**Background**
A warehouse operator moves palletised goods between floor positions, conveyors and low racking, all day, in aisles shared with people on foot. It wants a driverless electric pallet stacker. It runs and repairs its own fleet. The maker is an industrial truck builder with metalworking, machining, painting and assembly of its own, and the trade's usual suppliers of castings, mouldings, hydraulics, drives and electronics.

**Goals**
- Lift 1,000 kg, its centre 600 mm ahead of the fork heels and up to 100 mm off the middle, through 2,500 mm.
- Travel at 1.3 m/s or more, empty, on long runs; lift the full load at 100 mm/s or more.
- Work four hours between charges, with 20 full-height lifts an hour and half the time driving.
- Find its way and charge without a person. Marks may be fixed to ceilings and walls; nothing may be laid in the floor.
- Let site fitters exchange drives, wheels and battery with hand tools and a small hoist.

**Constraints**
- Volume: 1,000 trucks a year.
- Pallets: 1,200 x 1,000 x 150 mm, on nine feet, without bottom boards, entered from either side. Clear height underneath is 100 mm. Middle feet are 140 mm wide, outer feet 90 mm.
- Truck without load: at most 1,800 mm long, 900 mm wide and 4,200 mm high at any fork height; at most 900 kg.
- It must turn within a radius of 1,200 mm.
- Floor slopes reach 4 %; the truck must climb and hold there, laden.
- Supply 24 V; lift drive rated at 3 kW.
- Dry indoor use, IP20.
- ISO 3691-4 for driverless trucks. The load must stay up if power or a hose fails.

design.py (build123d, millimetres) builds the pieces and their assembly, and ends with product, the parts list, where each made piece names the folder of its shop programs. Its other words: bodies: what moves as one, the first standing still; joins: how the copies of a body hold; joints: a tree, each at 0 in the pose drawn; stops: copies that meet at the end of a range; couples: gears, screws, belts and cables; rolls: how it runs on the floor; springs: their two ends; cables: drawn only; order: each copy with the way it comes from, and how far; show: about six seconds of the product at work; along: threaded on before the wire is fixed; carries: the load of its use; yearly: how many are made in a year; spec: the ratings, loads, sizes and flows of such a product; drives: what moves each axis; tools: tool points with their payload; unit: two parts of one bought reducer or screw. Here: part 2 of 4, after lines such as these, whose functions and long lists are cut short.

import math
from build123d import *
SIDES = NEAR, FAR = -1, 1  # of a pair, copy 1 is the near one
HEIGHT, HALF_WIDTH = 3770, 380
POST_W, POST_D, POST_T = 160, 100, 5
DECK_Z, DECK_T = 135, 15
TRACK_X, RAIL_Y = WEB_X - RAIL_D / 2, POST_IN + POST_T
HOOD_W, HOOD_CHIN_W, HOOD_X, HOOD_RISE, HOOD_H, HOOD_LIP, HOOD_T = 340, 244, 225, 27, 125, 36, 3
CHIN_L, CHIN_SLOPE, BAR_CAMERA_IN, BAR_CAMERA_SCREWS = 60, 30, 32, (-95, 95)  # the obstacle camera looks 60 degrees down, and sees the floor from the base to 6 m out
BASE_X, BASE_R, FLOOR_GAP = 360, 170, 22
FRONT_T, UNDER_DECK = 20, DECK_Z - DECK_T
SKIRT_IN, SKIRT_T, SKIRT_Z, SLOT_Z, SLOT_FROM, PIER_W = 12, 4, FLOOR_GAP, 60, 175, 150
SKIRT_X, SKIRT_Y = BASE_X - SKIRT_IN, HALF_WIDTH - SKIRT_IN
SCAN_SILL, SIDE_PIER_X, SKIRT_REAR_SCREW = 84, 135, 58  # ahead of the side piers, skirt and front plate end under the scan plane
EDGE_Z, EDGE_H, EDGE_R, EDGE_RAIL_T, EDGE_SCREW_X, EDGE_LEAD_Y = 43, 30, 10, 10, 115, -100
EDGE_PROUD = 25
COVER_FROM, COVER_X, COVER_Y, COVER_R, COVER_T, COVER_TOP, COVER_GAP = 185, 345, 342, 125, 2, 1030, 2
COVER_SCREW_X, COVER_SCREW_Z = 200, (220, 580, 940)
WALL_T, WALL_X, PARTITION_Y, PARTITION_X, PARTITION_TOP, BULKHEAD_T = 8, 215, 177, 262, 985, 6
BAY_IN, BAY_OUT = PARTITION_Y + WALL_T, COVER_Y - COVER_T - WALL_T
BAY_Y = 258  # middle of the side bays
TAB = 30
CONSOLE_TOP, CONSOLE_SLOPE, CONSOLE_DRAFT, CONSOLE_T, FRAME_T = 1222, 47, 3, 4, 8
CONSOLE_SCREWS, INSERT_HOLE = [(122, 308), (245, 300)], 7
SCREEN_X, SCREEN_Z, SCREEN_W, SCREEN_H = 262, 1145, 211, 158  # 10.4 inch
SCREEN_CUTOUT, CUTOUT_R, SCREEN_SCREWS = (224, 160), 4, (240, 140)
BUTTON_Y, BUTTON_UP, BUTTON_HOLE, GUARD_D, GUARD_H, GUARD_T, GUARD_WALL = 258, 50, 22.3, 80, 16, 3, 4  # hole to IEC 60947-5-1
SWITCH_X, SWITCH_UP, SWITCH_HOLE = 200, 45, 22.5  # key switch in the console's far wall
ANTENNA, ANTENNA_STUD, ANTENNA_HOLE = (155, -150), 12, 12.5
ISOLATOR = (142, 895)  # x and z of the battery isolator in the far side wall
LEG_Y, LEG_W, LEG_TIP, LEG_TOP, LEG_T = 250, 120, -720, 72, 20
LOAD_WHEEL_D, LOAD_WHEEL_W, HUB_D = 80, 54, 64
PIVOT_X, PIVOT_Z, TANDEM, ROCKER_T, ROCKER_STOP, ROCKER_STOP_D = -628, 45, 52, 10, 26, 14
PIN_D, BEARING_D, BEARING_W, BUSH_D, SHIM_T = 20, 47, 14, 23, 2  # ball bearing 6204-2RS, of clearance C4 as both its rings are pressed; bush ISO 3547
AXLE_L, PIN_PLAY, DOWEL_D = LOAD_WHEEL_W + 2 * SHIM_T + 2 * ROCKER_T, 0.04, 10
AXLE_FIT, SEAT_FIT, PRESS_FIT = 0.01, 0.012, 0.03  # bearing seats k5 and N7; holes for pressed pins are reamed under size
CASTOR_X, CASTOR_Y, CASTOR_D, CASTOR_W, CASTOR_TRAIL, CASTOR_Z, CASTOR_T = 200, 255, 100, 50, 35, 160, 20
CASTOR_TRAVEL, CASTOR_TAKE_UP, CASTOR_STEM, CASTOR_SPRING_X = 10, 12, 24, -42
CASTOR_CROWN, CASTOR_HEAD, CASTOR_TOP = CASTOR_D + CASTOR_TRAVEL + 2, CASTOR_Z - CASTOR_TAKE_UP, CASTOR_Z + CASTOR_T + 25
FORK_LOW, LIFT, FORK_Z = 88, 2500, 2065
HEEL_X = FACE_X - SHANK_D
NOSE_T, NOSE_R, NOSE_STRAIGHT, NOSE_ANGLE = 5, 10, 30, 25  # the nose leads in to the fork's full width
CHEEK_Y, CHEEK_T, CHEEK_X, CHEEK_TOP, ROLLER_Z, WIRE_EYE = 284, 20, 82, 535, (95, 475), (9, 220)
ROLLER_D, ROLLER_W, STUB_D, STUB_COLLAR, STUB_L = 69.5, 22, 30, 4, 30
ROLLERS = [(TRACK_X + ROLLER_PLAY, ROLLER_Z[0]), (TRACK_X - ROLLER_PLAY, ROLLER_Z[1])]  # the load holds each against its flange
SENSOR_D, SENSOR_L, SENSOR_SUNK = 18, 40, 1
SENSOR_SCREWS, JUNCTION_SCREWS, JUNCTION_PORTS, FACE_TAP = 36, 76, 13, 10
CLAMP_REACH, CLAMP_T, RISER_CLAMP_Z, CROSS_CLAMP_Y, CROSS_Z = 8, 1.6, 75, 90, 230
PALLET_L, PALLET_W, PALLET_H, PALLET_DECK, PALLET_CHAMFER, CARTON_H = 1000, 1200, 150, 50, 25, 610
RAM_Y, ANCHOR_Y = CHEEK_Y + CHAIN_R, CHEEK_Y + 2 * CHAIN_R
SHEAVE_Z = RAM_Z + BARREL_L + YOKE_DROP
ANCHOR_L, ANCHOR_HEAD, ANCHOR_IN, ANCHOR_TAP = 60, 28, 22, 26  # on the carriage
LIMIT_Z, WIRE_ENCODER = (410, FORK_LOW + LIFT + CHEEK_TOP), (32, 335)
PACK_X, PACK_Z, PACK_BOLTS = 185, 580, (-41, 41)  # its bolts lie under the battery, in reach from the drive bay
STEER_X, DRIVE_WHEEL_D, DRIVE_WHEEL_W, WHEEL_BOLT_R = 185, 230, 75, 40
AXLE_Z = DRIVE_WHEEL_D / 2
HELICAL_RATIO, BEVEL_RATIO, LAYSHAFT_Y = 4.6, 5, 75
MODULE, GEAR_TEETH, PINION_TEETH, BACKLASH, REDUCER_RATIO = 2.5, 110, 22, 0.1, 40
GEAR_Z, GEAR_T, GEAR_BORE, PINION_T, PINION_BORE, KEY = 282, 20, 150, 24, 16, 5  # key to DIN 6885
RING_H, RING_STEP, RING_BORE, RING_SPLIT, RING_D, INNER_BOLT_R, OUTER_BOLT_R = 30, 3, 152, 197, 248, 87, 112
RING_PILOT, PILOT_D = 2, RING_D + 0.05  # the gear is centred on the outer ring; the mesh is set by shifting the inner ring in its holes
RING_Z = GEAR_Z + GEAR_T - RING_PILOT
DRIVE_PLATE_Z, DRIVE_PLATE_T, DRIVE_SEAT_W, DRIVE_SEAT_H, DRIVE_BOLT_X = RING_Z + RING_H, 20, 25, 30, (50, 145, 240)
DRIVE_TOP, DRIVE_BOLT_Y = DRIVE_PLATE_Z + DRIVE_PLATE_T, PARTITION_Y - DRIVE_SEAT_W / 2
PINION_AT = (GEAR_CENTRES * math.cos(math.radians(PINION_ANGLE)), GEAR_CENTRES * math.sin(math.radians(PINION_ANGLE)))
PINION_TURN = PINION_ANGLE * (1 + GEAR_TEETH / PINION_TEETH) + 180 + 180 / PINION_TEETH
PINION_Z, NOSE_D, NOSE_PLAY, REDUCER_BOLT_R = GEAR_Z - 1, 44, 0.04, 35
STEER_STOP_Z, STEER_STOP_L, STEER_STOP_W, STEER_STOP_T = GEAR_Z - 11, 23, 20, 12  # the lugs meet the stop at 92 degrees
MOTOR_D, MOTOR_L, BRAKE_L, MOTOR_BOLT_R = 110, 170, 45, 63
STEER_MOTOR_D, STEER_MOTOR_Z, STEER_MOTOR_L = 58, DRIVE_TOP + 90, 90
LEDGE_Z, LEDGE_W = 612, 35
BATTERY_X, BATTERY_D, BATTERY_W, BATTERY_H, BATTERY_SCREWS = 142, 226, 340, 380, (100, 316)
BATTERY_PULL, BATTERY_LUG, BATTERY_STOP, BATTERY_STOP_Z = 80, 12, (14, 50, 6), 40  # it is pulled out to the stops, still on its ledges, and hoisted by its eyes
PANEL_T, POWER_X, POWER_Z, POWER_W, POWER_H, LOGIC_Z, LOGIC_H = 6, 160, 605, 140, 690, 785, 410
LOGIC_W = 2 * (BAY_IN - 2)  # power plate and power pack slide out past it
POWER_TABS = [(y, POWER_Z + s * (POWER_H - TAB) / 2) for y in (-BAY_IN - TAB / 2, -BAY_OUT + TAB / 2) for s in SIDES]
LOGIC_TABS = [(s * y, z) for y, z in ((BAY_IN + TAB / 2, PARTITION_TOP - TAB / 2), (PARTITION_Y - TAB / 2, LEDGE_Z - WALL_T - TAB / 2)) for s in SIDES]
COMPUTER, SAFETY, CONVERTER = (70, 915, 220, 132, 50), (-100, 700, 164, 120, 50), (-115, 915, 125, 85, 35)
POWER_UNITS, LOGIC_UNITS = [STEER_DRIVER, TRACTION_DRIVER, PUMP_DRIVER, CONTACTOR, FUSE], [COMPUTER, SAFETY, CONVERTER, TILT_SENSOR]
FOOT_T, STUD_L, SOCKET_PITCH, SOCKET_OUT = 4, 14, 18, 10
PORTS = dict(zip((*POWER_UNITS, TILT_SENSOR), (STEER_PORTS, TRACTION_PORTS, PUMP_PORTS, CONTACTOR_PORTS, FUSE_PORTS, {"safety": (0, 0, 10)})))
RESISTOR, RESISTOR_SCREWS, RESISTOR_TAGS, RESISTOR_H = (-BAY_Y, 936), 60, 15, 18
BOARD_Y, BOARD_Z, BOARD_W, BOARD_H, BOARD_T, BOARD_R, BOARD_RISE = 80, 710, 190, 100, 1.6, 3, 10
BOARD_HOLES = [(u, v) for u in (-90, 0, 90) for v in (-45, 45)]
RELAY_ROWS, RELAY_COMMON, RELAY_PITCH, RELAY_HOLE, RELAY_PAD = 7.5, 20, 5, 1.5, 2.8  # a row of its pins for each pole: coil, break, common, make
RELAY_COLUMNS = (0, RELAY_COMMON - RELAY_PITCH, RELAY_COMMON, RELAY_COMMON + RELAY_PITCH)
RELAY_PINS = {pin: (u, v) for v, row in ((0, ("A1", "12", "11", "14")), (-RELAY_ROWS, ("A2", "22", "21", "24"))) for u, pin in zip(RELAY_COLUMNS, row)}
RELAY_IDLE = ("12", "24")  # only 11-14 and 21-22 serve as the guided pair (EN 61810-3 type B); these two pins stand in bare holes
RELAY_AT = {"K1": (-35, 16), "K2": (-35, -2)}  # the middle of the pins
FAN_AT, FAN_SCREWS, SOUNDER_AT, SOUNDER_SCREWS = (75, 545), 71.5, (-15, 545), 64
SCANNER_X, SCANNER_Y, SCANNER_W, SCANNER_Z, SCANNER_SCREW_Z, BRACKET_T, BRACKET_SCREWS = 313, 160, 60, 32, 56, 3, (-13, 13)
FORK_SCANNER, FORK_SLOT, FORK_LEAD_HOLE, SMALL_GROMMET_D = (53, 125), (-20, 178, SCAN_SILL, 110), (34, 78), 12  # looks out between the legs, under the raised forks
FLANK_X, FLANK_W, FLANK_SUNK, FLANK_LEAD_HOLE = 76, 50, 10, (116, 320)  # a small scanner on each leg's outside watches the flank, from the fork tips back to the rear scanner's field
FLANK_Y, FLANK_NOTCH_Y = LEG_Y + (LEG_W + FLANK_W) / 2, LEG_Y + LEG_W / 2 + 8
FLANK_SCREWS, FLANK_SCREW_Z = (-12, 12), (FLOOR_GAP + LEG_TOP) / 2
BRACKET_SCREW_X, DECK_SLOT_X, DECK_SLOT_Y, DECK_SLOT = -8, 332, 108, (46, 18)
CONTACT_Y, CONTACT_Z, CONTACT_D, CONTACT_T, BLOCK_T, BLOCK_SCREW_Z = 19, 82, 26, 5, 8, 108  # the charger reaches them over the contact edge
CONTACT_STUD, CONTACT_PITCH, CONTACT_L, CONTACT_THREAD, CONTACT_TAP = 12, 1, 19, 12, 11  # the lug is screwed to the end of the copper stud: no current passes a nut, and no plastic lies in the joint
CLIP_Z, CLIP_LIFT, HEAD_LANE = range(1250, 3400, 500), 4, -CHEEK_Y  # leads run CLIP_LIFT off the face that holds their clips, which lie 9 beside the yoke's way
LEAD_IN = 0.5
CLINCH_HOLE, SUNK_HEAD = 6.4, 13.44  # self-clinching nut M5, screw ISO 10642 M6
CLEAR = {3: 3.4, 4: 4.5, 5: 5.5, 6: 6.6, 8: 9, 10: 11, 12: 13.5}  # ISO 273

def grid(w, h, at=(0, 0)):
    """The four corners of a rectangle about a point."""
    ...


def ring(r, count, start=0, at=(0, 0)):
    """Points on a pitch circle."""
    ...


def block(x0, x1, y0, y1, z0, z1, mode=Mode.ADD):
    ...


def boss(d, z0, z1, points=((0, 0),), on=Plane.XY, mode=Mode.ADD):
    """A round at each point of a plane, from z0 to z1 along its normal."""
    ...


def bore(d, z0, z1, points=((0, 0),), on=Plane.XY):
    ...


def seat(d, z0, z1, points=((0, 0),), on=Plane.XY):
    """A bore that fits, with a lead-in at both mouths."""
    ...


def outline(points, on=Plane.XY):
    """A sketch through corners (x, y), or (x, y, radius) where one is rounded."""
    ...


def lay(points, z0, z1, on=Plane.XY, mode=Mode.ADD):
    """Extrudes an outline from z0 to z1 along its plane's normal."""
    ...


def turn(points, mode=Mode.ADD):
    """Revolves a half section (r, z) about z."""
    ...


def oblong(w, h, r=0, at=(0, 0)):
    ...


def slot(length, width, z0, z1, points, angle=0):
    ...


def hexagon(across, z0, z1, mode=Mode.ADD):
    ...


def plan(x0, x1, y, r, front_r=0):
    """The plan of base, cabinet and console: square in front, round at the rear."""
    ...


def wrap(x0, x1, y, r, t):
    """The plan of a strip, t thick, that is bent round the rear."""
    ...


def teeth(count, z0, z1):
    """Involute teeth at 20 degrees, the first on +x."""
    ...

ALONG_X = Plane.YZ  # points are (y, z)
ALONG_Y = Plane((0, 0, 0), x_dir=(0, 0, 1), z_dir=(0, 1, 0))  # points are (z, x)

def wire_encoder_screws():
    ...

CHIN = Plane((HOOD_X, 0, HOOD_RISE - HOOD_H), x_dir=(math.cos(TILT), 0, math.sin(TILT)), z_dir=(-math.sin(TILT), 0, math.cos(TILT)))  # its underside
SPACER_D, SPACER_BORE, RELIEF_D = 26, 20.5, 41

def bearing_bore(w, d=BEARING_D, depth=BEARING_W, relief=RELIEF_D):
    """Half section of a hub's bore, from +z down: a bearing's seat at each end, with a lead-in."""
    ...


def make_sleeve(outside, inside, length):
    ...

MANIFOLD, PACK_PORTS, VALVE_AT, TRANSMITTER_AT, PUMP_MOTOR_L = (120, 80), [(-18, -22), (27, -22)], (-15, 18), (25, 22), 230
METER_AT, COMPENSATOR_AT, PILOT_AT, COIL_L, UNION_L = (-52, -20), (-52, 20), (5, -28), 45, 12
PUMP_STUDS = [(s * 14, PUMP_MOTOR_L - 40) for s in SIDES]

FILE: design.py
def make_pack_manifold():
    """Pump, relief and check valves and the pressure transmitter. Two G3/8 outlets and the brake's G1/8 pilot port face the rear, all held by the check valve.
    The oil goes back through a seat valve, a pressure compensator and a proportional valve, one after the other."""
    w, h = MANIFOLD
    with BuildPart() as manifold:
        block(-w / 2, w / 2, BAY_IN - BAY_Y, 62, -h / 2, h / 2)
        boss(20, w / 2, w / 2 + UNION_L, PACK_PORTS, ALONG_X)
        boss(12, w / 2, w / 2 + UNION_L, [PILOT_AT], ALONG_X)
        boss(36, w / 2, w / 2 + COIL_L, [VALVE_AT, METER_AT], ALONG_X)
        lay(ring(13, 6, at=COMPENSATOR_AT), w / 2, w / 2 + 10, ALONG_X)
        boss(22, w / 2, w / 2 + 35, [TRANSMITTER_AT], ALONG_X)
        bore(8, w / 2 - 20, w / 2 + UNION_L, PACK_PORTS, ALONG_X)
        bore(2, w / 2 - 20, w / 2 + UNION_L, [PILOT_AT], ALONG_X)
        bore(10, BAY_IN - BAY_Y, BAY_IN - BAY_Y + 20, [(0, x) for x in PACK_BOLTS], ALONG_Y)
    return manifold.part


def make_pack_motor():
    with BuildPart() as motor:
        turn([(0, 0), (55, 0), (55, 20), (63, 20), (63, PUMP_MOTOR_L, 10), (0, PUMP_MOTOR_L)])
        boss(18, 0, 75, PUMP_STUDS, ALONG_X)
    return motor.part


def make_pack_tank():
    """Five litres, of which the rams take 2.4; the filler with its breather cap stands behind it, between the hoses."""
    side, depth, wall, filler = 140, 290, 2.5, (86, 4.5)
    with BuildPart() as tank:
        lay(oblong(side, side, 15), -depth, -6)
        boss(110, -6, 0)
        boss(22, 0, filler[0], [(filler[1], -40)], ALONG_X)
        boss(28, -52, -10, [filler])
        lay(oblong(side - 2 * wall, side - 2 * wall, 15 - wall), wall - depth, -6 - wall, mode=Mode.SUBTRACT)
        bore(110 - 2 * wall, -6 - wall, 0)
    return tank.part


# ---------------------------------------------------------------- passive wheels

def rocker_axles():
    return [(s * TANDEM, LOAD_WHEEL_D / 2 - PIVOT_Z) for s in SIDES]


def make_rocker_plate():
    with BuildPart() as plate:
        lay(oblong(2 * TANDEM + 40, 44, 18, (0, -2)), 0, ROCKER_T)
        seat(PIN_D - PRESS_FIT, 0, ROCKER_T, rocker_axles())
        seat(BUSH_D, 0, ROCKER_T)
        bore(ROCKER_STOP_D, 0, ROCKER_T, [(ROCKER_STOP, 0)])  # a dowel in the leg ends the rocking here
    return plate.part


def make_pin(d, length):
    with BuildPart() as pin:
        boss(d, -length / 2, length / 2)
        chamfer(pin.edges().filter_by(GeomType.CIRCLE), 1)
    return pin.part


def make_wheel_axle():
    return make_pin(PIN_D + AXLE_FIT, AXLE_L)


def make_rocker_pin():
    return make_pin(PIN_D - PIN_PLAY, LEG_W)


def make_wheel_hub():
    with BuildPart() as hub:
        turn([(HUB_D / 2, -LOAD_WHEEL_W / 2), (HUB_D / 2, LOAD_WHEEL_W / 2), *bearing_bore(LOAD_WHEEL_W)])
    return hub.part


def make_wheel_tread():
    r, w = LOAD_WHEEL_D / 2, LOAD_WHEEL_W / 2 - 1
    with BuildPart() as tread:
        turn([(HUB_D / 2, -w), (r, -w, 3), (r, w, 3), (HUB_D / 2, w)])
    return tread.part


def make_wheel_spacer():
    return make_sleeve(SPACER_D, SPACER_BORE, LOAD_WHEEL_W - 2 * BEARING_W)


def make_castor_stem():
    """The swivel head and its threaded stem, which a spanner turns by the hexagon on top."""
    z, r = CASTOR_CROWN, CASTOR_STEM / 2
    with BuildPart() as stem:
        turn([(0, z + 3), (20, z + 3), (20, z + 7), (15, z + 7), (15, z + 14.1), (43, z + 14.1), (43, CASTOR_HEAD, 3), (r, CASTOR_HEAD), (r, CASTOR_TOP), (0, CASTOR_TOP)])
        hexagon(17, CASTOR_TOP, CASTOR_TOP + 12)
    return stem.part


def make_castor_fork():
    """Its arms press a spring, so that the drive wheel keeps its load on an uneven floor."""
    axle, w, x, z = CASTOR_D / 2, CASTOR_W / 2 + 0.3, CASTOR_SPRING_X, CASTOR_CROWN
    with BuildPart() as fork:
        boss(90, z, z + 14)
        block(x - 16, 0, -16, 16, z, z + 6)
        boss(30, axle + 16, z, [(x, 0)])
        block(x - 16, x + 16, -w, w, axle + 10, axle + 16)
        for s in SIDES:
            lay([(-28, z + 1), (28, z + 1), (CASTOR_TRAIL + 20, axle - 16, 12), (CASTOR_TRAIL - 14, axle - 16, 12)], s * w, s * (w + 6), Plane.XZ)
            lay([(x - 16, axle + 10), (CASTOR_TRAIL, axle - 10), (CASTOR_TRAIL, axle + 16), (x - 16, axle + 28)], s * w, s * (w + 6), Plane.XZ)
        boss(20, -w, w, [(axle, CASTOR_TRAIL)], ALONG_Y)
        turn([(0, z + 2.9), (20.1, z + 2.9), (20.1, z + 7.1), (15.05, z + 7.1), (15.05, z + 14), (0, z + 14)], Mode.SUBTRACT)
    return fork.part


def make_castor_wheel():
    r, w = CASTOR_D / 2, CASTOR_W / 2
    with BuildPart() as wheel:
        turn([(10.05, -w), (22, -w), (26, 8 - w), (34, 8 - w), (38, -w), (r, -w, 5), (r, w, 5), (38, w), (34, w - 8), (26, w - 8), (22, w), (10.05, w)])
    return wheel.part


# ---------------------------------------------------------------- drive unit; z counts from the floor, x and y from the steering axis

FLANGE_Z, GEAR_ROOM = GEAR_Z - 18, (241, 260)
INNER_BOLTS, OUTER_BOLTS, MOTOR_BOLTS = ring(INNER_BOLT_R, 8, 22.5), ring(OUTER_BOLT_R, 8, 22.5), ring(MOTOR_BOLT_R, 4, 45)
WHEEL_BOLTS, REDUCER_BOLTS = ring(WHEEL_BOLT_R, 5), ring(REDUCER_BOLT_R, 4, 45)


def make_drive_plate():
    w, front = PARTITION_Y - 1, FRONT_T + 2 - STEER_X
    with BuildPart() as plate:
        lay([(front, -w, 5), (120, -w, 50), (120, w, 50), (front, w, 5)], 0, DRIVE_PLATE_T)
        bore(RING_BORE, 0, DRIVE_PLATE_T)
        seat(NOSE_D + NOSE_PLAY, -2 * LEAD_IN, DRIVE_PLATE_T, [PINION_AT])
        bore(CLEAR[8], 0, DRIVE_PLATE_T, INNER_BOLTS)
        bore(CLEAR[12], 0, DRIVE_PLATE_T, [(x - STEER_X, s * DRIVE_BOLT_Y) for x in DRIVE_BOLT_X for s in SIDES])
        bore(5, 0, DRIVE_PLATE_T, ring(REDUCER_BOLT_R, 4, 45, PINION_AT))
    return plate.part


def make_steering_gear():
    floor, r = GEAR_T - RING_PILOT, PILOT_D / 2
    with BuildPart() as gear:
        teeth(GEAR_TEETH, 0, GEAR_T)
        turn([(0, floor), (r, floor), (r, GEAR_T - LEAD_IN), (r + LEAD_IN, GEAR_T), (0, GEAR_T)], Mode.SUBTRACT)
        seat(GEAR_BORE, 0, floor)
        bore(CLEAR[8], 0, GEAR_T, OUTER_BOLTS)
    return gear.part


KEYWAY_TO = PINION_BORE / 2 + 2.3


def make_steering_pinion():
    with BuildPart() as pinion:
        teeth(PINION_TEETH, 0, PINION_T)
        seat(PINION_BORE, 0, PINION_T)
        block(0, KEYWAY_TO, -KEY / 2, KEY / 2, 0, PINION_T, Mode.SUBTRACT)
    return pinion.part


def make_slewing_inner():
    r = RING_SPLIT / 2 - 0.05
    with BuildPart() as inner:
        turn([(RING_BORE / 2, RING_STEP), (r, RING_STEP), (r, 12), (r + 3, 15), (r, 18), (r, RING_H), (RING_BORE / 2, RING_H)])
        bore(8, RING_H - 20, RING_H, INNER_BOLTS)
    return inner.part


def make_slewing_outer():
    r, top = RING_SPLIT / 2 + 0.05, RING_H - RING_STEP
    with BuildPart() as outer:
        turn([(r, 0), (RING_D / 2 - LEAD_IN, 0), (RING_D / 2, LEAD_IN), (RING_D / 2, top), (r, top), (r, 18), (r + 3, 15), (r, 12)])
        bore(CLEAR[8], 0, top, OUTER_BOLTS)
        bore(14, 18, top, OUTER_BOLTS)
    return outer.part


def make_gearbox_housing():
    lay_at, axle = [(0, LAYSHAFT_Y)], [(AXLE_Z, 0)]
    with BuildPart() as housing:
        boss(RING_D, FLANGE_Z, GEAR_Z)
        boss(GEAR_BORE - 0.06, GEAR_Z, RING_Z)
        with Locations(*(Rot(0, 0, s * 79) * Pos(135, 0, STEER_STOP_Z) for s in SIDES)):
            Box(30, 24, 14)  # lugs that meet the steering stop
        boss(136, 236, FLANGE_Z, lay_at)
        boss(70, 236, FLANGE_Z)
        boss(60, AXLE_Z, 236, lay_at)
        boss(144, 42, 110, axle, ALONG_Y)
        boss(90, 12.2, 42, axle, ALONG_Y)
        bore(126, *GEAR_ROOM, lay_at)
        bore(32, *GEAR_ROOM)
        bore(26.1, GEAR_ROOM[1], RING_Z)
        bore(24.1, AXLE_Z + 50, FLANGE_Z + 8, lay_at)
        bore(130, 50, 96, axle, ALONG_Y)
        bore(40.1, 12.2, 104, axle, ALONG_Y)
        bore(8, FLANGE_Z + 3, GEAR_Z, OUTER_BOLTS)
        bore(8, RING_Z - 17, RING_Z, MOTOR_BOLTS)
    return housing.part


def make_gearbox_pinion():
    with BuildPart() as pinion:
        boss(26, GEAR_ROOM[0] + 0.1, RING_Z - 0.1)
        bore(19, RING_Z - 36, RING_Z)
    return pinion.part


def make_gearbox_layshaft():
    with BuildPart() as shaft:
        turn([(0, AXLE_Z + 44), (9, AXLE_Z + 44), (12, AXLE_Z + 60), (12, GEAR_ROOM[0] + 0.1), (61.5, GEAR_ROOM[0] + 0.1), (61.5, GEAR_ROOM[1] - 0.1), (12, GEAR_ROOM[1] - 0.1), (12, FLANGE_Z + 7), (0, FLANGE_Z + 7)])
    return shaft.part


def make_gearbox_output():
    """Hub, shaft and crown wheel, along z from the wheel's middle plane."""
    with BuildPart() as shaft:
        turn([(0, -10), (25, -10), (25, 0), (55, 0), (55, 12), (20, 12), (20, 50.2), (60, 50.2), (60, 62.5), (44, 65.5), (44, 60), (20, 60), (20, 103), (0, 103)])
        bore(10, 0, 12, WHEEL_BOLTS)
    return shaft.part


def make_drive_rim():
    w = DRIVE_WHEEL_W / 2
    with BuildPart() as rim:
        turn([(25.05, -10), (80, -10, 6), (84, -w), (95, -w), (95, w), (84, w), (80, 0, 6), (25.05, 0)])
        bore(CLEAR[10], -10, 0, WHEEL_BOLTS)
    return rim.part


def make_drive_tyre():
    w = DRIVE_WHEEL_W / 2
    with BuildPart() as tyre:
        turn([(95, -w), (AXLE_Z, -w, 8), (AXLE_Z, w, 8), (95, w)])
    return tyre.part


MOTOR_PLUG, PHASE_PITCH, BRAKE_PLUG, BRAKE_PILOT, BRAKE_REACH = (72, 135), 9, (0, MOTOR_L + 25), (18, MOTOR_L + 25), 64
ENCODER_PLUGS = [(-14, MOTOR_L + BRAKE_L + z) for z in (12, 26)]  # to the inverter, and to the safety controller


def make_traction_stator():
    x, z = MOTOR_PLUG
    with BuildPart() as stator:
        lay(oblong(MOTOR_D, MOTOR_D, 14), 0, 12)
        boss(MOTOR_D, 12, MOTOR_L)
        block(0, x + 12, -16, 16, z, z + 30)
        bore(66, 22, MOTOR_L - 18)
        bore(19.1, 0, MOTOR_L)
        bore(CLEAR[8], 0, 12, MOTOR_BOLTS)
    return stator.part


def make_traction_rotor():
    with BuildPart() as rotor:
        boss(19, -35, MOTOR_L + BRAKE_L + 15)
        boss(65, 22.1, MOTOR_L - 18.1)
        boss(88, MOTOR_L + 0.2, MOTOR_L + 8)  # brake disc
    return rotor.part


def make_traction_brake():
    """Springs apply it and its coil lifts it. The lift's pressure, on the pilot port, moves a piston that tightens a second set of springs."""
    with BuildPart() as brake:
        turn([(45, MOTOR_L), (MOTOR_D / 2, MOTOR_L), (MOTOR_D / 2, MOTOR_L + BRAKE_L, 3), (11, MOTOR_L + BRAKE_L), (11, MOTOR_L + 8.2), (45, MOTOR_L + 8.2)])
        boss(12, 40, BRAKE_REACH, [BRAKE_PLUG, BRAKE_PILOT], ALONG_X)
        bore(2, 40, BRAKE_REACH, [BRAKE_PILOT], ALONG_X)
    return brake.part


def make_traction_encoder():
    z = MOTOR_L + BRAKE_L
    with BuildPart() as encoder:
        turn([(9.6, z), (29, z), (29, z + 38, 3), (0, z + 38), (0, z + 17), (9.6, z + 17)])
        boss(12, 15, 40, ENCODER_PLUGS, ALONG_X)
    return encoder.part


def make_reducer_housing():
    shoulder = PINION_Z + PINION_T
    with BuildPart() as housing:
        boss(NOSE_D, shoulder + 2, DRIVE_TOP)
        lay(oblong(62, 62, 6), DRIVE_TOP, DRIVE_TOP + 8)
        boss(STEER_MOTOR_D, DRIVE_TOP + 8, STEER_MOTOR_Z)
        bore(22.1, shoulder, DRIVE_TOP + 40)
        bore(48, DRIVE_TOP + 40, STEER_MOTOR_Z - 10)
        bore(14.2, STEER_MOTOR_Z - 10, STEER_MOTOR_Z)
        bore(CLEAR[5], DRIVE_TOP, DRIVE_TOP + 8, REDUCER_BOLTS)
    return housing.part


def make_reducer_output():
    shoulder = PINION_Z + PINION_T
    with BuildPart() as shaft:
        boss(PINION_BORE - 0.02, PINION_Z + 0.5, shoulder)
        boss(22, shoulder, DRIVE_TOP + 40.1)
        boss(46, DRIVE_TOP + 40.1, STEER_MOTOR_Z - 10.1)  # planet carrier
        bore(15, STEER_MOTOR_Z - 32, STEER_MOTOR_Z)
        block(PINION_BORE / 2 - 3, PINION_BORE, -KEY / 2, KEY / 2, PINION_Z + 3, PINION_Z + 21, Mode.SUBTRACT)
        bore(5, PINION_Z, PINION_Z + 14)
    return shaft.part


def make_key():
    with BuildPart() as key:
        block(PINION_BORE / 2 - 3, PINION_BORE / 2 - 3 + KEY, -KEY / 2, KEY / 2, 3, 21)
    return key.part


STEER_PLUG_Z, STEER_ENCODER_Z, STEER_ENCODER_Y, STEER_PLUG_X = 60, STEER_MOTOR_L + 13, 7, 40


def make_steering_stator():
    with BuildPart() as stator:
        boss(STEER_MOTOR_D, 0, STEER_MOTOR_L)
        boss(16, 0, STEER_PLUG_X, [(0, STEER_PLUG_Z)], ALONG_X)
        bore(31, 12, STEER_MOTOR_L - 12)
        bore(14.1, 0, STEER_MOTOR_L)
    return stator.part


def make_steering_rotor():
    with BuildPart() as rotor:
        boss(14, -30, STEER_MOTOR_L + 10)  # its lower end is the first sun wheel
        boss(30, 12.1, STEER_MOTOR_L - 12.1)
    return rotor.part


def make_steering_encoder():
    z = STEER_MOTOR_L
    with BuildPart() as encoder:
        turn([(7.2, z), (25, z), (25, z + 25, 3), (0, z + 25), (0, z + 12), (7.2, z + 12)])
        boss(12, 15, STEER_PLUG_X, [(s * STEER_ENCODER_Y, STEER_ENCODER_Z) for s in SIDES], ALONG_X)
    return encoder.part


# ---------------------------------------------------------------- covers

def skirt_side_screws():
    return [(FRONT_T + TAB / 2, SCAN_SILL - TAB / 2), ((SIDE_PIER_X + SLOT_FROM) / 2, UNDER_DECK - TAB / 2)]


def make_skirt():
    top, inside = UNDER_DECK - 1, SKIRT_X - SKIRT_T
    with BuildPart() as skirt:
        lay(wrap(FRONT_T + 1, SKIRT_X, SKIRT_Y, BASE_R - SKIRT_IN, SKIRT_T), SKIRT_Z, top)
        for s in SIDES:
            block(SLOT_FROM, BASE_X, s * PIER_W / 2, s * HALF_WIDTH, SLOT_Z, top, Mode.SUBTRACT)  # the scanners look out here
        block(FRONT_T, SIDE_PIER_X, -HALF_WIDTH, HALF_WIDTH, SCAN_SILL, top, Mode.SUBTRACT)  # and the flank scanners here
        bore(CLEAR[6], -HALF_WIDTH, HALF_WIDTH, [(z, x) for x, z in skirt_side_screws()], ALONG_Y)
        bore(CLEAR[5], -HALF_WIDTH, HALF_WIDTH, [(EDGE_Z, EDGE_SCREW_X)], ALONG_Y)
        bore(CLEAR[6], inside, SKIRT_X, [(s * SKIRT_REAR_SCREW, UNDER_DECK - TAB / 2) for s in SIDES], ALONG_X)
        bore(CLEAR[5], inside, SKIRT_X, [(0, EDGE_Z)], ALONG_X)
        bore(10, inside, SKIRT_X, [(EDGE_LEAD_Y, EDGE_Z)], ALONG_X)
        bore(CLEAR[5], inside, SKIRT_X, [(s * CONTACT_Y, BLOCK_SCREW_Z) for s in SIDES], ALONG_X)
        lay(oblong(2 * CONTACT_Y + 32, 32, 8, (0, CONTACT_Z)), inside, SKIRT_X, ALONG_X, Mode.SUBTRACT)
    return skirt.part


def round_skirt(out, t):
    """The plan of a strip, t thick, whose outside stands out from the skirt."""
    return wrap(FRONT_T + 1, SKIRT_X + out, SKIRT_Y + out, BASE_R - SKIRT_IN + out, t)


def make_edge_rail():
    with BuildPart() as rail:
        lay(round_skirt(EDGE_RAIL_T, EDGE_RAIL_T), EDGE_Z - EDGE_H / 2, EDGE_Z + EDGE_H / 2)
        bore(5, -SKIRT_Y - 9, SKIRT_Y + 9, [(EDGE_Z, EDGE_SCREW_X)], ALONG_Y)
        bore(5, SKIRT_X, SKIRT_X + 9, [(0, EDGE_Z)], ALONG_X)
    return rail.part


def make_contact_edge():
    out = SKIRT_IN + EDGE_PROUD
    with BuildPart() as strip:
        lay(round_skirt(out, out - EDGE_RAIL_T), EDGE_Z - EDGE_H / 2, EDGE_Z + EDGE_H / 2)
        fillet(strip.edges().filter_by(Axis.Y).group_by(Axis.X)[-1], EDGE_R)
    return strip.part


def make_cover():
    with BuildPart() as cover:
        lay(wrap(COVER_FROM, COVER_X, COVER_Y, COVER_R, COVER_T), DECK_Z + COVER_GAP, COVER_TOP - COVER_GAP)
        bore(CLEAR[6], -COVER_Y, COVER_Y, [(z, COVER_SCREW_X) for z in COVER_SCREW_Z], ALONG_Y)
    return cover.part


CONSOLE_Z, CONSOLE_FRONT, CONSOLE_FRONT_R, CONSOLE_EDGE_R = COVER_TOP + FRAME_T + 0.1, POST_D + 1, 32, 16  # on a glue line of 0.1
PANEL = Plane((SCREEN_X, 0, SCREEN_Z - CONSOLE_Z), x_dir=(0, 1, 0), z_dir=(math.sin(math.radians(CONSOLE_SLOPE)), 0, math.cos(math.radians(CONSOLE_SLOPE))))
CONSOLE_ROOF = Plane((*ANTENNA, CONSOLE_TOP - CONSOLE_Z))
DRAFT = math.radians(CONSOLE_DRAFT)
FAR_WALL = Plane((SWITCH_X, COVER_Y - SWITCH_UP * math.tan(DRAFT), SWITCH_UP), x_dir=(1, 0, 0), z_dir=(0, math.cos(DRAFT), math.sin(DRAFT)))


def console_body(inset, below=0):
    """The console's skin, standing on z = 0, moved in by inset and carried on down by below."""
    lean = math.tan(DRAFT)
    section = lambda z, m: outline(plan(CONSOLE_FRONT + m, COVER_X - m, COVER_Y - m, COVER_R - m, CONSOLE_FRONT_R - m), Plane.XY.offset(z))
    top = CONSOLE_TOP - CONSOLE_Z - inset
    with BuildPart() as body:
        extrude(section(-below, inset - below * lean), top + below, taper=CONSOLE_DRAFT)
        split(bisect_by=PANEL.offset(-inset), keep=Keep.BOTTOM)
        crown = body.faces().filter_by(lambda f: f.geom_type == GeomType.PLANE and f.normal_at().Z > 0.5)
        fillet(list({e for f in crown for e in f.edges()}), CONSOLE_EDGE_R - inset)
    return body.part

def make_console():
    with BuildPart() as console:
        add(console_body(0))
        add(console_body(CONSOLE_T, 5), mode=Mode.SUBTRACT)
        lay(oblong(*SCREEN_CUTOUT, CUTOUT_R), -10, 1, PANEL, Mode.SUBTRACT)
        bore(CLEAR[4], -10, 1, grid(*SCREEN_SCREWS), PANEL)
        bore(BUTTON_HOLE, -10, 1, [(s * BUTTON_Y, BUTTON_UP) for s in SIDES], PANEL)
        bore(SWITCH_HOLE, -10, 1, on=FAR_WALL)
        bore(ANTENNA_HOLE, -10, 1, on=CONSOLE_ROOF)
    return console.part


def console_screws():
    return [(x, s * y) for x, y in CONSOLE_SCREWS for s in SIDES]


def make_console_frame():
    with BuildPart() as frame:
        lay(plan(CONSOLE_FRONT, COVER_X, COVER_Y, COVER_R, CONSOLE_FRONT_R), 0, FRAME_T)
        lay(plan(CONSOLE_FRONT + 20, COVER_X - 22, COVER_Y - 56, 80, 20), 0, FRAME_T, mode=Mode.SUBTRACT)
        bore(INSERT_HOLE, 0, FRAME_T, console_screws())  # for heat-set inserts M6
    return frame.part


BEZEL_T, SCREEN_BACK = 12, 34


def make_screen_case():
    with BuildPart() as case:
        lay(oblong(256, 184, 10), 0, BEZEL_T)
        chamfer(case.faces().sort_by(Axis.Z)[-1].edges(), 4)
        lay(oblong(SCREEN_CUTOUT[0] - 2, SCREEN_CUTOUT[1] - 2, 5), -SCREEN_BACK, 0)
        lay(oblong(SCREEN_W + 2.4, SCREEN_H + 2.4), BEZEL_T - 3, BEZEL_T, mode=Mode.SUBTRACT)
        bore(4, 0, 8, grid(*SCREEN_SCREWS))
        boss(14, -SCREEN_BACK - SOCKET_OUT, -SCREEN_BACK, [(0, 50)])
    return case.part


def make_screen_glass():
    with BuildPart() as glass:
        lay(oblong(SCREEN_W, SCREEN_H), BEZEL_T - 3, BEZEL_T)
    return glass.part


def make_button_guard():
    r, hole = GUARD_D / 2, BUTTON_HOLE / 2
    with BuildPart() as guard:
        turn([(hole, 0), (r, 0), (r, GUARD_H - 1), (r - 1, GUARD_H), (r - GUARD_WALL, GUARD_H), (r - GUARD_WALL, GUARD_T), (hole, GUARD_T)])
    return guard.part


def make_stop_button():
    with BuildPart() as button:
        turn([(0, -16), (11, -16), (11, GUARD_T), (15, GUARD_T), (15, 14), (32, 14), (32, 23, 6), (16, 28, 30), (0, 28)])
    return button.part


def make_key_switch():
    with BuildPart() as switch:
        turn([(0, -16), (11, -16), (11, 0), (14.5, 0), (14.5, 8, 2), (0, 8)])
        block(-1, 1, -4, 4, 2, 8, Mode.SUBTRACT)
    return switch.part


STOP_BACK = 55


def make_switch_contacts():
    with BuildPart() as contacts:
        boss(30, -12, -CONSOLE_T)
        lay(oblong(30, 40, 3), -STOP_BACK, -12)
        bore(22, -18, 0)
    return contacts.part


ISOLATOR_BACK, ISOLATOR_STUDS, ISOLATOR_NECK = 55, 12, 14


def make_isolator():
    """Behind the wall, whose outside is z = 0."""
    with BuildPart() as switch:
        lay(oblong(60, 60, 10), -ISOLATOR_BACK, -WALL_T)
        boss(22, -WALL_T, ISOLATOR_NECK)
        boss(10, -ISOLATOR_BACK - STUD_L, -ISOLATOR_BACK, [(s * ISOLATOR_STUDS, 0) for s in SIDES])
    return switch.part


def make_isolator_knob():
    with BuildPart() as knob:
        turn([(11, 0), (28, 0), (28, 18, 4), (0, 18), (0, ISOLATOR_NECK + 1), (11, ISOLATOR_NECK + 1)])
        lay(oblong(12, 48, 5), 18, 34)
        bore(7, -6, 6, [(14, 26)], ALONG_X)  # for a padlock
    return knob.part


# ---------------------------------------------------------------- electrics

MAIN_PLUG, CHARGE_PLUG, BATTERY_BUS, PLUG_H, BATTERY_EYE_Y = (75, -125), (60, -55), (95, 16), 26, 145


def make_battery():
    """Steel case with two grips and two stop lugs; two lifting eyes, the main plug, the charge plug and the bus socket lie on its lid."""
    front, eyes = 10 - BATTERY_D / 2, [(s * BATTERY_EYE_Y, BATTERY_H + 15) for s in SIDES]
    with BuildPart() as battery:
        lay(oblong(BATTERY_D - 4, BATTERY_W - 4, 6), 0, BATTERY_H - 20)
        lay(oblong(BATTERY_D, BATTERY_W, 8), BATTERY_H - 20, BATTERY_H)
        block(front, front + BATTERY_LUG, 2 - PARTITION_Y, PARTITION_Y - 2, BATTERY_STOP_Z - 15, BATTERY_STOP_Z + 15)
        for s in SIDES:
            lay(oblong(110, 36, 12, (s * 85, 100)), BATTERY_D / 2 - 24, BATTERY_D / 2, ALONG_X, Mode.SUBTRACT)
            block(BATTERY_D / 2 - 24, BATTERY_D / 2 - 6, s * 42, s * 128, 100, 135, Mode.SUBTRACT)
        boss(34, -4, 4, eyes, ALONG_X)
        bore(20, -4, 4, eyes, ALONG_X)
        lay(oblong(56, 60, 4, MAIN_PLUG), BATTERY_H, BATTERY_H + PLUG_H)
        lay(oblong(50, 44, 4, CHARGE_PLUG), BATTERY_H, BATTERY_H + PLUG_H)
        lay(oblong(24, 18, 2, BATTERY_BUS), BATTERY_H, BATTERY_H + PLUG_H)
        bore(8, 0, 16, grid(*BATTERY_SCREWS))
    return battery.part


def unit_screws(unit):
    """Where a unit's feet are screwed down, from its middle."""
    w, h = unit[2:4]
    return grid(w - 16, h - 14) if w > 70 else [(0, s * (h - 14) / 2) for s in SIDES]


def screws_of(units):
    return [(unit[0] + u, unit[1] + v) for unit in units for u, v in unit_screws(unit)]


def resistor_screws():
    return [(RESISTOR[0] + s * RESISTOR_SCREWS / 2, RESISTOR[1]) for s in SIDES]


def power_screws():
    return screws_of(POWER_UNITS) + resistor_screws()


def board_screws():
    return [(BOARD_Y + u, BOARD_Z + v) for u, v in BOARD_HOLES]


def make_power_plate():
    local = lambda points: [(y + BAY_Y, z - POWER_Z) for y, z in points]
    with BuildPart() as plate:
        lay(oblong(POWER_W, POWER_H, 4), 0, PANEL_T)
        bore(CLEAR[6], 0, PANEL_T, local(POWER_TABS))
        bore(4, 0, PANEL_T, local(power_screws()))
    return plate.part


def make_logic_plate():
    local = lambda points: [(y, z - LOGIC_Z) for y, z in points]
    w, h, ear, neck = LOGIC_W / 2, LOGIC_H / 2, BAY_IN + TAB, PARTITION_TOP - TAB - LOGIC_Z
    half = [(w, -h, 4), (w, neck, 4), (ear, neck, 4), (ear, h, 4)]
    with BuildPart() as plate:
        lay([*half, *((-y, z, r) for y, z, r in half[::-1])], 0, PANEL_T)
        bore(CLEAR[6], 0, PANEL_T, local(LOGIC_TABS))
        bore(4, 0, PANEL_T, local(screws_of(LOGIC_UNITS)))
        bore(3, 0, PANEL_T, local(board_screws()))
    return plate.part


SOCKETS = {COMPUTER: (7, 4), SAFETY: (8, 8), CONVERTER: (3, 1)}  # above and below


def make_unit(unit):
    """A cased unit on a foot plate: studs and plugs on its face, or rows of sockets above and below."""
    w, h, depth = unit[2:]
    above, below = SOCKETS.get(unit, (0, 0))
    with BuildPart() as case:
        lay(oblong(w, h, 3), 0, FOOT_T)
        lay(oblong(w - 2, h - 28, 6), FOOT_T, depth)
        chamfer(case.faces().sort_by(Axis.Z)[-1].edges(), 2)
        bore(CLEAR[4], 0, FOOT_T, unit_screws(unit))
        for u, v, d in PORTS.get(unit, {}).values():
            boss(d, depth, depth + STUD_L, [(u, v)])
        for s, count in ((1, above), (-1, below)):
            if count:
                boss(13, 0, s * (h / 2 - 14 + SOCKET_OUT), [(depth / 2 + 2, (k - (count - 1) / 2) * SOCKET_PITCH) for k in range(count)], ALONG_Y)
    return case.part


def make_precharge_resistor():
    with BuildPart() as resistor:
        lay(oblong(RESISTOR_SCREWS + 10, 16, 2), 0, FOOT_T)
        lay(oblong(RESISTOR_SCREWS - 12, 16), FOOT_T, RESISTOR_H - 3)
        boss(4, FOOT_T, RESISTOR_H, [(s * RESISTOR_TAGS, 0) for s in SIDES])
        bore(CLEAR[4], 0, FOOT_T, [(s * RESISTOR_SCREWS / 2, 0) for s in SIDES])
    return resistor.part


def make_stop_board():
    idle = [(u - RELAY_COLUMNS[-1] / 2, v + RELAY_ROWS / 2) for pin, (u, v) in RELAY_PINS.items() if pin in RELAY_IDLE]
    with BuildPart() as board:
        lay(oblong(BOARD_W, BOARD_H, BOARD_R), 0, BOARD_T)
        bore(3.2, 0, BOARD_T, BOARD_HOLES)
        bore(RELAY_HOLE, 0, BOARD_T, [(x + u, y + v) for x, y in RELAY_AT.values() for u, v in idle])
    return board.part


def make_board_pillar():
    with BuildPart() as pillar:
        hexagon(5.5, 0, BOARD_RISE)
        boss(3, -PANEL_T, 0)
        bore(3, 3, BOARD_RISE)
    return pillar.part


def make_fan():
    with BuildPart() as fan:
        lay(oblong(80, 80, 4), 0, 25)
        bore(76, 0, 25)
        boss(32, 0, 25)
        with Locations(*(Rot(0, 0, k * 360 / 7) * Pos(26.5, 0, 12.5) * Rot(55, 0, 0) for k in range(7))):
            Box(24, 20, 1.5)
        bore(CLEAR[4], 0, 25, grid(FAN_SCREWS, FAN_SCREWS))
    return fan.part


def make_sounder():
    with BuildPart() as sounder:
        lay(oblong(20, SOUNDER_SCREWS + 14, 6), 0, FOOT_T)
        turn([(0, 8), (20, 0), (25, 0), (25, 30, 4), (0, 30)])
        bore(40, 0, FOOT_T)
        bore(CLEAR[4], 0, FOOT_T, [(0, s * SOUNDER_SCREWS / 2) for s in SIDES])
    return sounder.part


def make_antenna():
    with BuildPart() as antenna:
        turn([(0, -12), (ANTENNA_STUD / 2, -12), (ANTENNA_STUD / 2, 0), (28, 0), (26, 20, 8), (0, 20)])
    return antenna.part


def make_scanner_bracket():
    """An angle under the deck, z = 0, about the scanner's middle."""
    t, back = BRACKET_T, -SCANNER_W / 2
    with BuildPart() as bracket:
        lay([(6, 0), (back - t, 0, 2 * t), (back - t, SCANNER_Z + 8 - UNDER_DECK), (back, SCANNER_Z + 8 - UNDER_DECK), (back, -t, t), (6, -t)], -24, 24, Plane.XZ)
        bore(CLINCH_HOLE, -t, 0, [(BRACKET_SCREW_X, y) for y in BRACKET_SCREWS])
        bore(CLEAR[4], back - t, back, [(y, SCANNER_SCREW_Z - UNDER_DECK) for y in BRACKET_SCREWS], ALONG_X)
    return bracket.part


SCANNER_H = 50


def make_scanner():
    with BuildPart() as body:
        lay(oblong(SCANNER_W, SCANNER_W, 8), 0, SCANNER_H)
        bore(4, -SCANNER_W / 2, 8 - SCANNER_W / 2, [(y, SCANNER_SCREW_Z - SCANNER_Z) for y in BRACKET_SCREWS], ALONG_X)
    return body.part


def make_flank_scanner():
    """Its back lies on the leg plate, and two screws pass through it."""
    half, screws = FLANK_W / 2, [(y, FLANK_SCREW_Z - SCANNER_Z) for y in FLANK_SCREWS]
    with BuildPart() as body:
        lay(oblong(FLANK_W, FLANK_W, 6), 0, SCANNER_H)
        bore(CLEAR[5], -half, half, screws, ALONG_X)
        bore(10, half - FLANK_SUNK, half, screws, ALONG_X)
    return body.part


def make_scanner_hood(w):
    with BuildPart() as hood:
        turn([(0, SCANNER_H), (w / 2 - 6, SCANNER_H), (w / 2 - 2, SCANNER_H + 30, 3), (0, SCANNER_H + 30)])
    return hood.part


def make_contact_block():
    with BuildPart() as insulator:
        lay(oblong(2 * CONTACT_Y + CONTACT_D + 14, 54, 4, (0, 8)), 0, BLOCK_T)
        bore(CLEAR[CONTACT_STUD], 0, BLOCK_T, [(s * CONTACT_Y, 0) for s in SIDES])
        bore(CLEAR[5], 0, BLOCK_T, [(s * CONTACT_Y, BLOCK_SCREW_Z - CONTACT_Z) for s in SIDES])
    return insulator.part


def make_charging_contact():
    r, stud = CONTACT_D / 2, CONTACT_STUD / 2
    with BuildPart() as contact:
        turn([(0, CONTACT_T), (r - 1, CONTACT_T), (r, CONTACT_T - 1), (r, 0), (stud, 0), (stud, 0.7 - CONTACT_L), (stud - 0.7, -CONTACT_L), (0, -CONTACT_L)])
        bore(6, -CONTACT_L, CONTACT_TAP - CONTACT_L)
    return contact.part


LUG_T, LUG_L, LUG_RISE, WASHER_T, WAVE_T = 2.5, 36, 5.25, 2.5, 0.5  # lug to DIN 46235


def make_contact_lug():
    with BuildPart() as lug:
        boss(13, 0, LUG_T)
        block(0, 20, -5, 5, 0, LUG_T)
        boss(8.5, 16, LUG_L, [(0, LUG_RISE)], ALONG_X)
        bore(6.4, 0, LUG_T)
    return lug.part


def make_cable_clip():
    """Sticks to z = 0; the leads run along x."""
    with BuildPart() as clip:
        lay([(-9, 0), (9, 0), (9, 9, 3), (-9, 9, 3)], -9, 9, ALONG_X)
        lay(oblong(14, 6.5, 1.5, (0, CLIP_LIFT + 0.25)), -9, 9, ALONG_X, Mode.SUBTRACT)
    return clip.part


NAV_CAMERA_H = 60


def make_nav_camera():
    """Hangs under the hood's roof, z = 0, and looks up at the ceiling labels."""
    with BuildPart() as camera:
        lay(oblong(58, 58, 5), -NAV_CAMERA_H, 0)
        boss(32, 0, HOOD_T)
        bore(4, -10, 0, grid(46, 46))
        boss(14, -NAV_CAMERA_H - SOCKET_OUT, 0)
    return camera.part


BAR_CAMERA_W, BAR_CAMERA_H = 50, 30


def make_bar_camera():
    """Hangs under z = 0, and looks along -z."""
    with BuildPart() as camera:
        lay(oblong(BAR_CAMERA_W, 250, 14), -BAR_CAMERA_H, 0)
        bore(22, -BAR_CAMERA_H, 2 - BAR_CAMERA_H, [(0, y) for y in (-60, 0, 60)])
        bore(CLEAR[5], -BAR_CAMERA_H, 0, [(0, y) for y in BAR_CAMERA_SCREWS])
        bore(10, -BAR_CAMERA_H, 6 - BAR_CAMERA_H, [(0, y) for y in BAR_CAMERA_SCREWS])
    return camera.part


def make_tip_sensor():
    """Screwed into the nose from behind, z = 0, and locked; its lens stays below the face."""
    lens = NOSE_T - SENSOR_SUNK
    with BuildPart() as sensor:
        boss(SENSOR_D, lens - SENSOR_L, lens)
        hexagon(24, -4, 0)
    return sensor.part


SENSOR_H, SENSOR_T, JUNCTION_H, JUNCTION_T, PORT_L = 50, 16, 36, 18, 8


def make_pallet_sensor():
    screws = [(0, s * SENSOR_SCREWS / 2) for s in SIDES]
    with BuildPart() as sensor:
        lay(oblong(20, SENSOR_H, 2), 0, SENSOR_T)
        bore(12, SENSOR_T - 1, SENSOR_T)
        bore(CLEAR[4], 0, SENSOR_T, screws)
        bore(8.5, SENSOR_T - 4, SENSOR_T, screws)
    return sensor.part


def make_sensor_junction():
    reach = JUNCTION_H / 2 + PORT_L
    with BuildPart() as junction:
        lay(oblong(JUNCTION_SCREWS + 12, 20, 4), 0, FOOT_T)
        lay(oblong(JUNCTION_SCREWS - 16, JUNCTION_H, 4), 0, JUNCTION_T)
        boss(10, -reach, reach, [(JUNCTION_T / 2, s * JUNCTION_PORTS) for s in SIDES], ALONG_Y)
        bore(CLEAR[4], 0, FOOT_T, [(s * JUNCTION_SCREWS / 2, 0) for s in SIDES])
    return junction.part


def make_lead_clamp():
    """Screwed to z = 0; the lead runs along x."""
    with BuildPart() as clamp:
        block(-6, 6, -5, CLAMP_REACH, 0, CLAMP_T)
        lay([(CLAMP_REACH - 4, 0), (CLAMP_REACH + 4, 0, 3), (CLAMP_REACH + 4, 2 * CLIP_LIFT, 3), (CLAMP_REACH - 4, 2 * CLIP_LIFT, 3)], -6, 6, ALONG_X)
        bore(5, -6, 6, [(CLAMP_REACH, CLIP_LIFT)], ALONG_X)
        bore(CLEAR[4], 0, CLAMP_T)
    return clamp.part


def make_limit_switch():
    with BuildPart() as switch:
        lay(oblong(18, 50, 2), 0, 10)
        bore(CLEAR[4], 0, 10, [(0, s * 15) for s in SIDES])
        bore(8.5, 7, 10, [(0, s * 15) for s in SIDES])
    return switch.part


WIRE_Y = CHEEK_Y + CHEEK_T / 2 + 9


def make_wire_encoder():
    outlet = (WIRE_EYE[0] - WIRE_ENCODER[0], WIRE_Y - WIRE_ENCODER[1])
    with BuildPart() as encoder:
        block(-30, 50, -37, 32, 0, FOOT_T)
        lay(oblong(62, 60, 8, (FOOT_T + 31, 0)), -37, 0, ALONG_Y)
        boss(48, 0, 30, [(FOOT_T + 31, 0)], ALONG_Y)
        boss(9, 50, 78, [outlet])
        bore(CLEAR[5], 0, FOOT_T, [(x - WIRE_ENCODER[0], y - WIRE_ENCODER[1]) for x, y in wire_encoder_screws()])
    return encoder.part


def make_wire_eye():
    with BuildPart() as eye:
        boss(6, -12, 0)
        hexagon(10, 0, 4)
        boss(6, 4, 12)
    return eye.part


def make_grommet(hole, t):
    r = hole / 2
    with BuildPart() as grommet:
        turn([(r - 2, -2), (r + 2, -2), (r + 2, 0), (r, 0), (r, t), (r + 2, t), (r + 2, t + 2), (r - 2, t + 2)])
    return grommet.part


def make_deck_grommet():
    with BuildPart() as grommet:
        for lip, z0, z1 in ((1.5, -1.5, 0), (0, 0, DECK_T), (1.5, DECK_T, DECK_T + 1.5)):
            with BuildSketch(Plane.XY.offset(z0)):
                SlotOverall(*(size + 2 * lip for size in DECK_SLOT), rotation=90)
            extrude(amount=z1 - z0)
        slot(*(size - 3 for size in DECK_SLOT), -1.5, DECK_T + 1.5, [(0, 0)], 90)
    return grommet.part


# ---------------------------------------------------------------- the load

def make_pallet():
    with BuildPart() as pallet:
        block(-PALLET_L, 0, -PALLET_W / 2, PALLET_W / 2, PALLET_DECK - PALLET_H, PALLET_DECK)
        for s in SIDES:
            c, sides = PALLET_CHAMFER, sorted((s * 70, s * (PALLET_W / 2 - 90)))
            lay([(0, -PALLET_H), (0, c), (-c, 0), (c - PALLET_L, 0), (-PALLET_L, c), (-PALLET_L, -PALLET_H)], *sides, Plane.XZ, Mode.SUBTRACT)
    return pallet.part


def make_carton():
    with BuildPart() as carton:
        block(15 - PALLET_L, -5, 8 - PALLET_W / 2, PALLET_W / 2 - 8, 0, CARTON_H)
        chamfer(carton.edges().filter_by(Plane.XY), 4)
        block(22 - PALLET_L, -12, 15 - PALLET_W / 2, PALLET_W / 2 - 15, 0, CARTON_H - 7, Mode.SUBTRACT)
    return carton.part


# ---------------------------------------------------------------- standard parts

def make_cap_screw(d, length):
    head, key = {3: (5.5, 2.5), 4: (7, 3), 5: (8.5, 4), 6: (10, 5), 8: (13, 6), 10: (16, 8), 12: (18, 10)}[d]
    with BuildPart() as screw:
        turn([(0, -length), (d / 2 - 0.4, -length), (d / 2, 0.4 - length), (d / 2, 0), (head / 2, 0), (head / 2, 0.9 * d), (head / 2 - 0.1 * d, d), (0, d)])
        hexagon(key, 0.45 * d, d, Mode.SUBTRACT)
    return screw.part


def make_button_screw(d, length):
    head, key = {4: (7.6, 2.5), 5: (9.5, 3), 6: (10.5, 4), 8: (14, 5), 10: (17.5, 6)}[d]
    with BuildPart() as screw:
        turn([(0, -length), (d / 2 - 0.4, -length), (d / 2, 0.4 - length), (d / 2, 0), (head / 2, 0), (head / 2, 0.1 * d), (0.38 * head, 0.38 * d), (0.65 * key, 0.55 * d), (0, 0.55 * d)])
        hexagon(key, 0.2 * d, d, Mode.SUBTRACT)
    return screw.part


def make_sunk_screw(d, length):
    with BuildPart() as screw:
        turn([(0, -length), (d / 2 - 0.4, -length), (d / 2, 0.4 - length), (d / 2, -0.62 * d), (1.12 * d, 0), (0, 0)])
        hexagon(2 * d / 3, -0.4 * d, 0, Mode.SUBTRACT)
    return screw.part


def make_hex_bolt(d, length):
    across, head = 1.5 * d, 0.625 * d
    with BuildPart() as bolt:
        turn([(0, -length), (d / 2 - 0.6, -length), (d / 2, 0.6 - length), (d / 2, 0), (0, 0)])
        hexagon(across, 0, head)
    return bolt.part


def make_set_screw(d, length):
    with BuildPart() as screw:
        turn([(0, -length), (d / 2 - 0.6, -length), (d / 2, 0.6 - length), (d / 2, 0), (0, 0)])
        hexagon(d / 2, -d / 2, 0, Mode.SUBTRACT)
    return screw.part


NUTS = {5: (8, 4.7), 10: (16, 8.4), 12: (18, 6), 24: (36, 21.5)}  # the M12 is a thin one


def make_nut(d):
    with BuildPart() as nut:
        hexagon(NUTS[d][0], 0, NUTS[d][1])
        bore(d, 0, NUTS[d][1])
    return nut.part


def make_lock_nut(d):
    across, h = NUTS[d]
    with BuildPart() as nut:
        add(make_nut(d))
        turn([(d / 2, h), (0.47 * across, h), (0.4 * across, h + 0.3 * d), (d / 2, h + 0.3 * d)])
    return nut.part


def make_clinch_nut():
    with BuildPart() as nut:
        turn([(2.5, -0.9), (CLINCH_HOLE / 2, -0.9), (CLINCH_HOLE / 2, 0), (4.35, 0), (4.35, 2), (2.5, 2)])
    return nut.part


def make_insert():
    with BuildPart() as insert:
        boss(INSERT_HOLE, -FRAME_T, 0)
        bore(6, -FRAME_T, 0)
    return insert.part


def make_dowel(d, length):
    with BuildPart() as dowel:
        boss(d, 0, length)
        chamfer(dowel.edges().filter_by(GeomType.CIRCLE), 1)
        bore(5, 0, 12)  # for the puller
    return dowel.part


def make_circlip(groove, back, t):
    """DIN 471: widest at the back, tapering to an eye on each side of the gap."""
    eyes = [(groove / 2 + 1.6, s * 2.8) for s in SIDES]
    with BuildPart() as clip:
        boss(groove + 1.6 * back, 0, t, [(-0.2 * back, 0)])
        boss(4.4, 0, t, eyes)
        bore(2, 0, t, eyes)
        bore(groove, 0, t)
        block(0, groove, -1, 1, 0, t, Mode.SUBTRACT)
    return clip.part


def make_roller_ring(outer):
    with BuildPart() as race:
        if outer:
            turn([(22, 0.5), (ROLLER_D / 2, 0.5, 2), (ROLLER_D / 2, ROLLER_W - 0.5, 2), (22, ROLLER_W - 0.5)])
        else:
            turn(oblong(22 - STUB_D / 2 - 0.05, ROLLER_W, 0, ((22 - 0.05 + STUB_D / 2) / 2, ROLLER_W / 2)))
    return race.part


# ---------------------------------------------------------------- places

UP, DOWN, FORE, AFT = (0, 0, 1), (0, 0, -1), (-1, 0, 0), (1, 0, 0)


def toward(point, way):
    """Puts a piece's origin on a point, with its z along a way."""
    return Plane(point, z_dir=way).location


def lengthwise(y, t, x=0, z=0):
    """Stands a flat piece, t thick and drawn in x and z, with its middle on y."""
    return Pos(x, y + t / 2, z) * Rot(90, 0, 0)


def crosswise(x, y=0, z=0):
    """Stands a flat piece that is drawn in y and z across the truck."""
    return Pos(x, y, z) * ALONG_X.location


def axle(x, y, z):
    """Lays a piece's z along y."""
    return Pos(x, y, z) * Rot(-90, 0, 0)


def both_ways(z, t):
    """A flat piece drawn for the far side, and turned over for the near one."""
    return [Pos(0, 0, z + t) * Rot(180, 0, 0), Pos(0, 0, z)]


def at(piece, places):
    return [place * piece for place in places]


FLIP = Rot(180, 0, 0)
UNIT = Pos(STEER_X, 0, 0)
REDUCER = UNIT * Pos(*PINION_AT)
PINION = REDUCER * Rot(0, 0, PINION_TURN)
DRIVE_AXLE = axle(STEER_X, 0, AXLE_Z)
CONSOLE_PANEL = Pos(0, 0, CONSOLE_Z) * PANEL.location
BUTTONS = [CONSOLE_PANEL * Pos(s * BUTTON_Y, BUTTON_UP) for s in SIDES]
KEY_SWITCH = Pos(0, 0, CONSOLE_Z) * FAR_WALL.location
WHEEL_AT = [(PIVOT_X + x, s * LEG_Y, PIVOT_Z + z) for s in SIDES for x, z in rocker_axles()]
LOAD_WHEELS = [axle(*p) for p in WHEEL_AT]
SHEAVES = [crosswise(TRACK_X, s * RAM_Y, SHEAVE_Z) for s in SIDES]
STUB_AT = [((x, s * (CHEEK_Y - CHEEK_T / 2), FORK_Z + z), (0, -s, 0)) for s in SIDES for x, z in ROLLERS]
STUBS = [toward(*p) for p in STUB_AT]
CASTORS = [Pos(CASTOR_X, s * CASTOR_Y) for s in SIDES]
LEG_PLATE_Y = [(s * LEG_Y + k * (LEG_W - LEG_T) / 2, k) for s in SIDES for k in SIDES]
ROCKER_PLATES = [lengthwise(s * LEG_Y + k * (AXLE_L - ROCKER_T) / 2, ROCKER_T, PIVOT_X, PIVOT_Z) for s in SIDES for k in SIDES]
MOVING_ANCHOR_Z = FORK_Z + CHEEK_TOP + ANCHOR_L - ANCHOR_IN
POWER_FACE, LOGIC_FACE = POWER_X + PANEL_T, PARTITION_X + PANEL_T
BATTERY_TOP, TAB_Z, LUG_X = LEDGE_Z + BATTERY_H, UNDER_DECK - TAB / 2, SKIRT_X + BLOCK_T - CONTACT_L
BATTERY_STOP_X = BATTERY_X - BATTERY_D / 2 + 10 + BATTERY_LUG + BATTERY_PULL
HOOD_CHIN = Pos(0, 0, HEIGHT) * CHIN.location
BAR_CAMERA = HOOD_CHIN * Pos(-BAR_CAMERA_IN, 0)
FORKS = [Pos(HEEL_X, s * LEG_Y, FORK_Z) for s in SIDES]
CHEEKS = [lengthwise(s * CHEEK_Y, CHEEK_T, 0, FORK_Z) for s in SIDES]
YOKES = [Pos(TRACK_X, s * RAM_Y, SHEAVE_Z) for s in SIDES]
SCANNERS = [*(Pos(SCANNER_X, s * SCANNER_Y) for s in SIDES), Pos(*FORK_SCANNER) * Rot(0, 0, 180)]
FLANK_SCANNERS = [Pos(FLANK_X, s * FLANK_Y, SCANNER_Z) * Rot(0, 0, 90 * s) for s in SIDES]
ISOLATOR_AT = Plane((ISOLATOR[0], BAY_OUT + WALL_T, ISOLATOR[1]), x_dir=AFT, z_dir=(0, 1, 0)).location
CLIP_AT = [*((HEAD_LANE, z) for z in CLIP_Z), *((CHEEK_Y, z) for z in CLIP_Z[:-1]), (CHEEK_Y + 4, 700)]  # y and z on the posts' webs
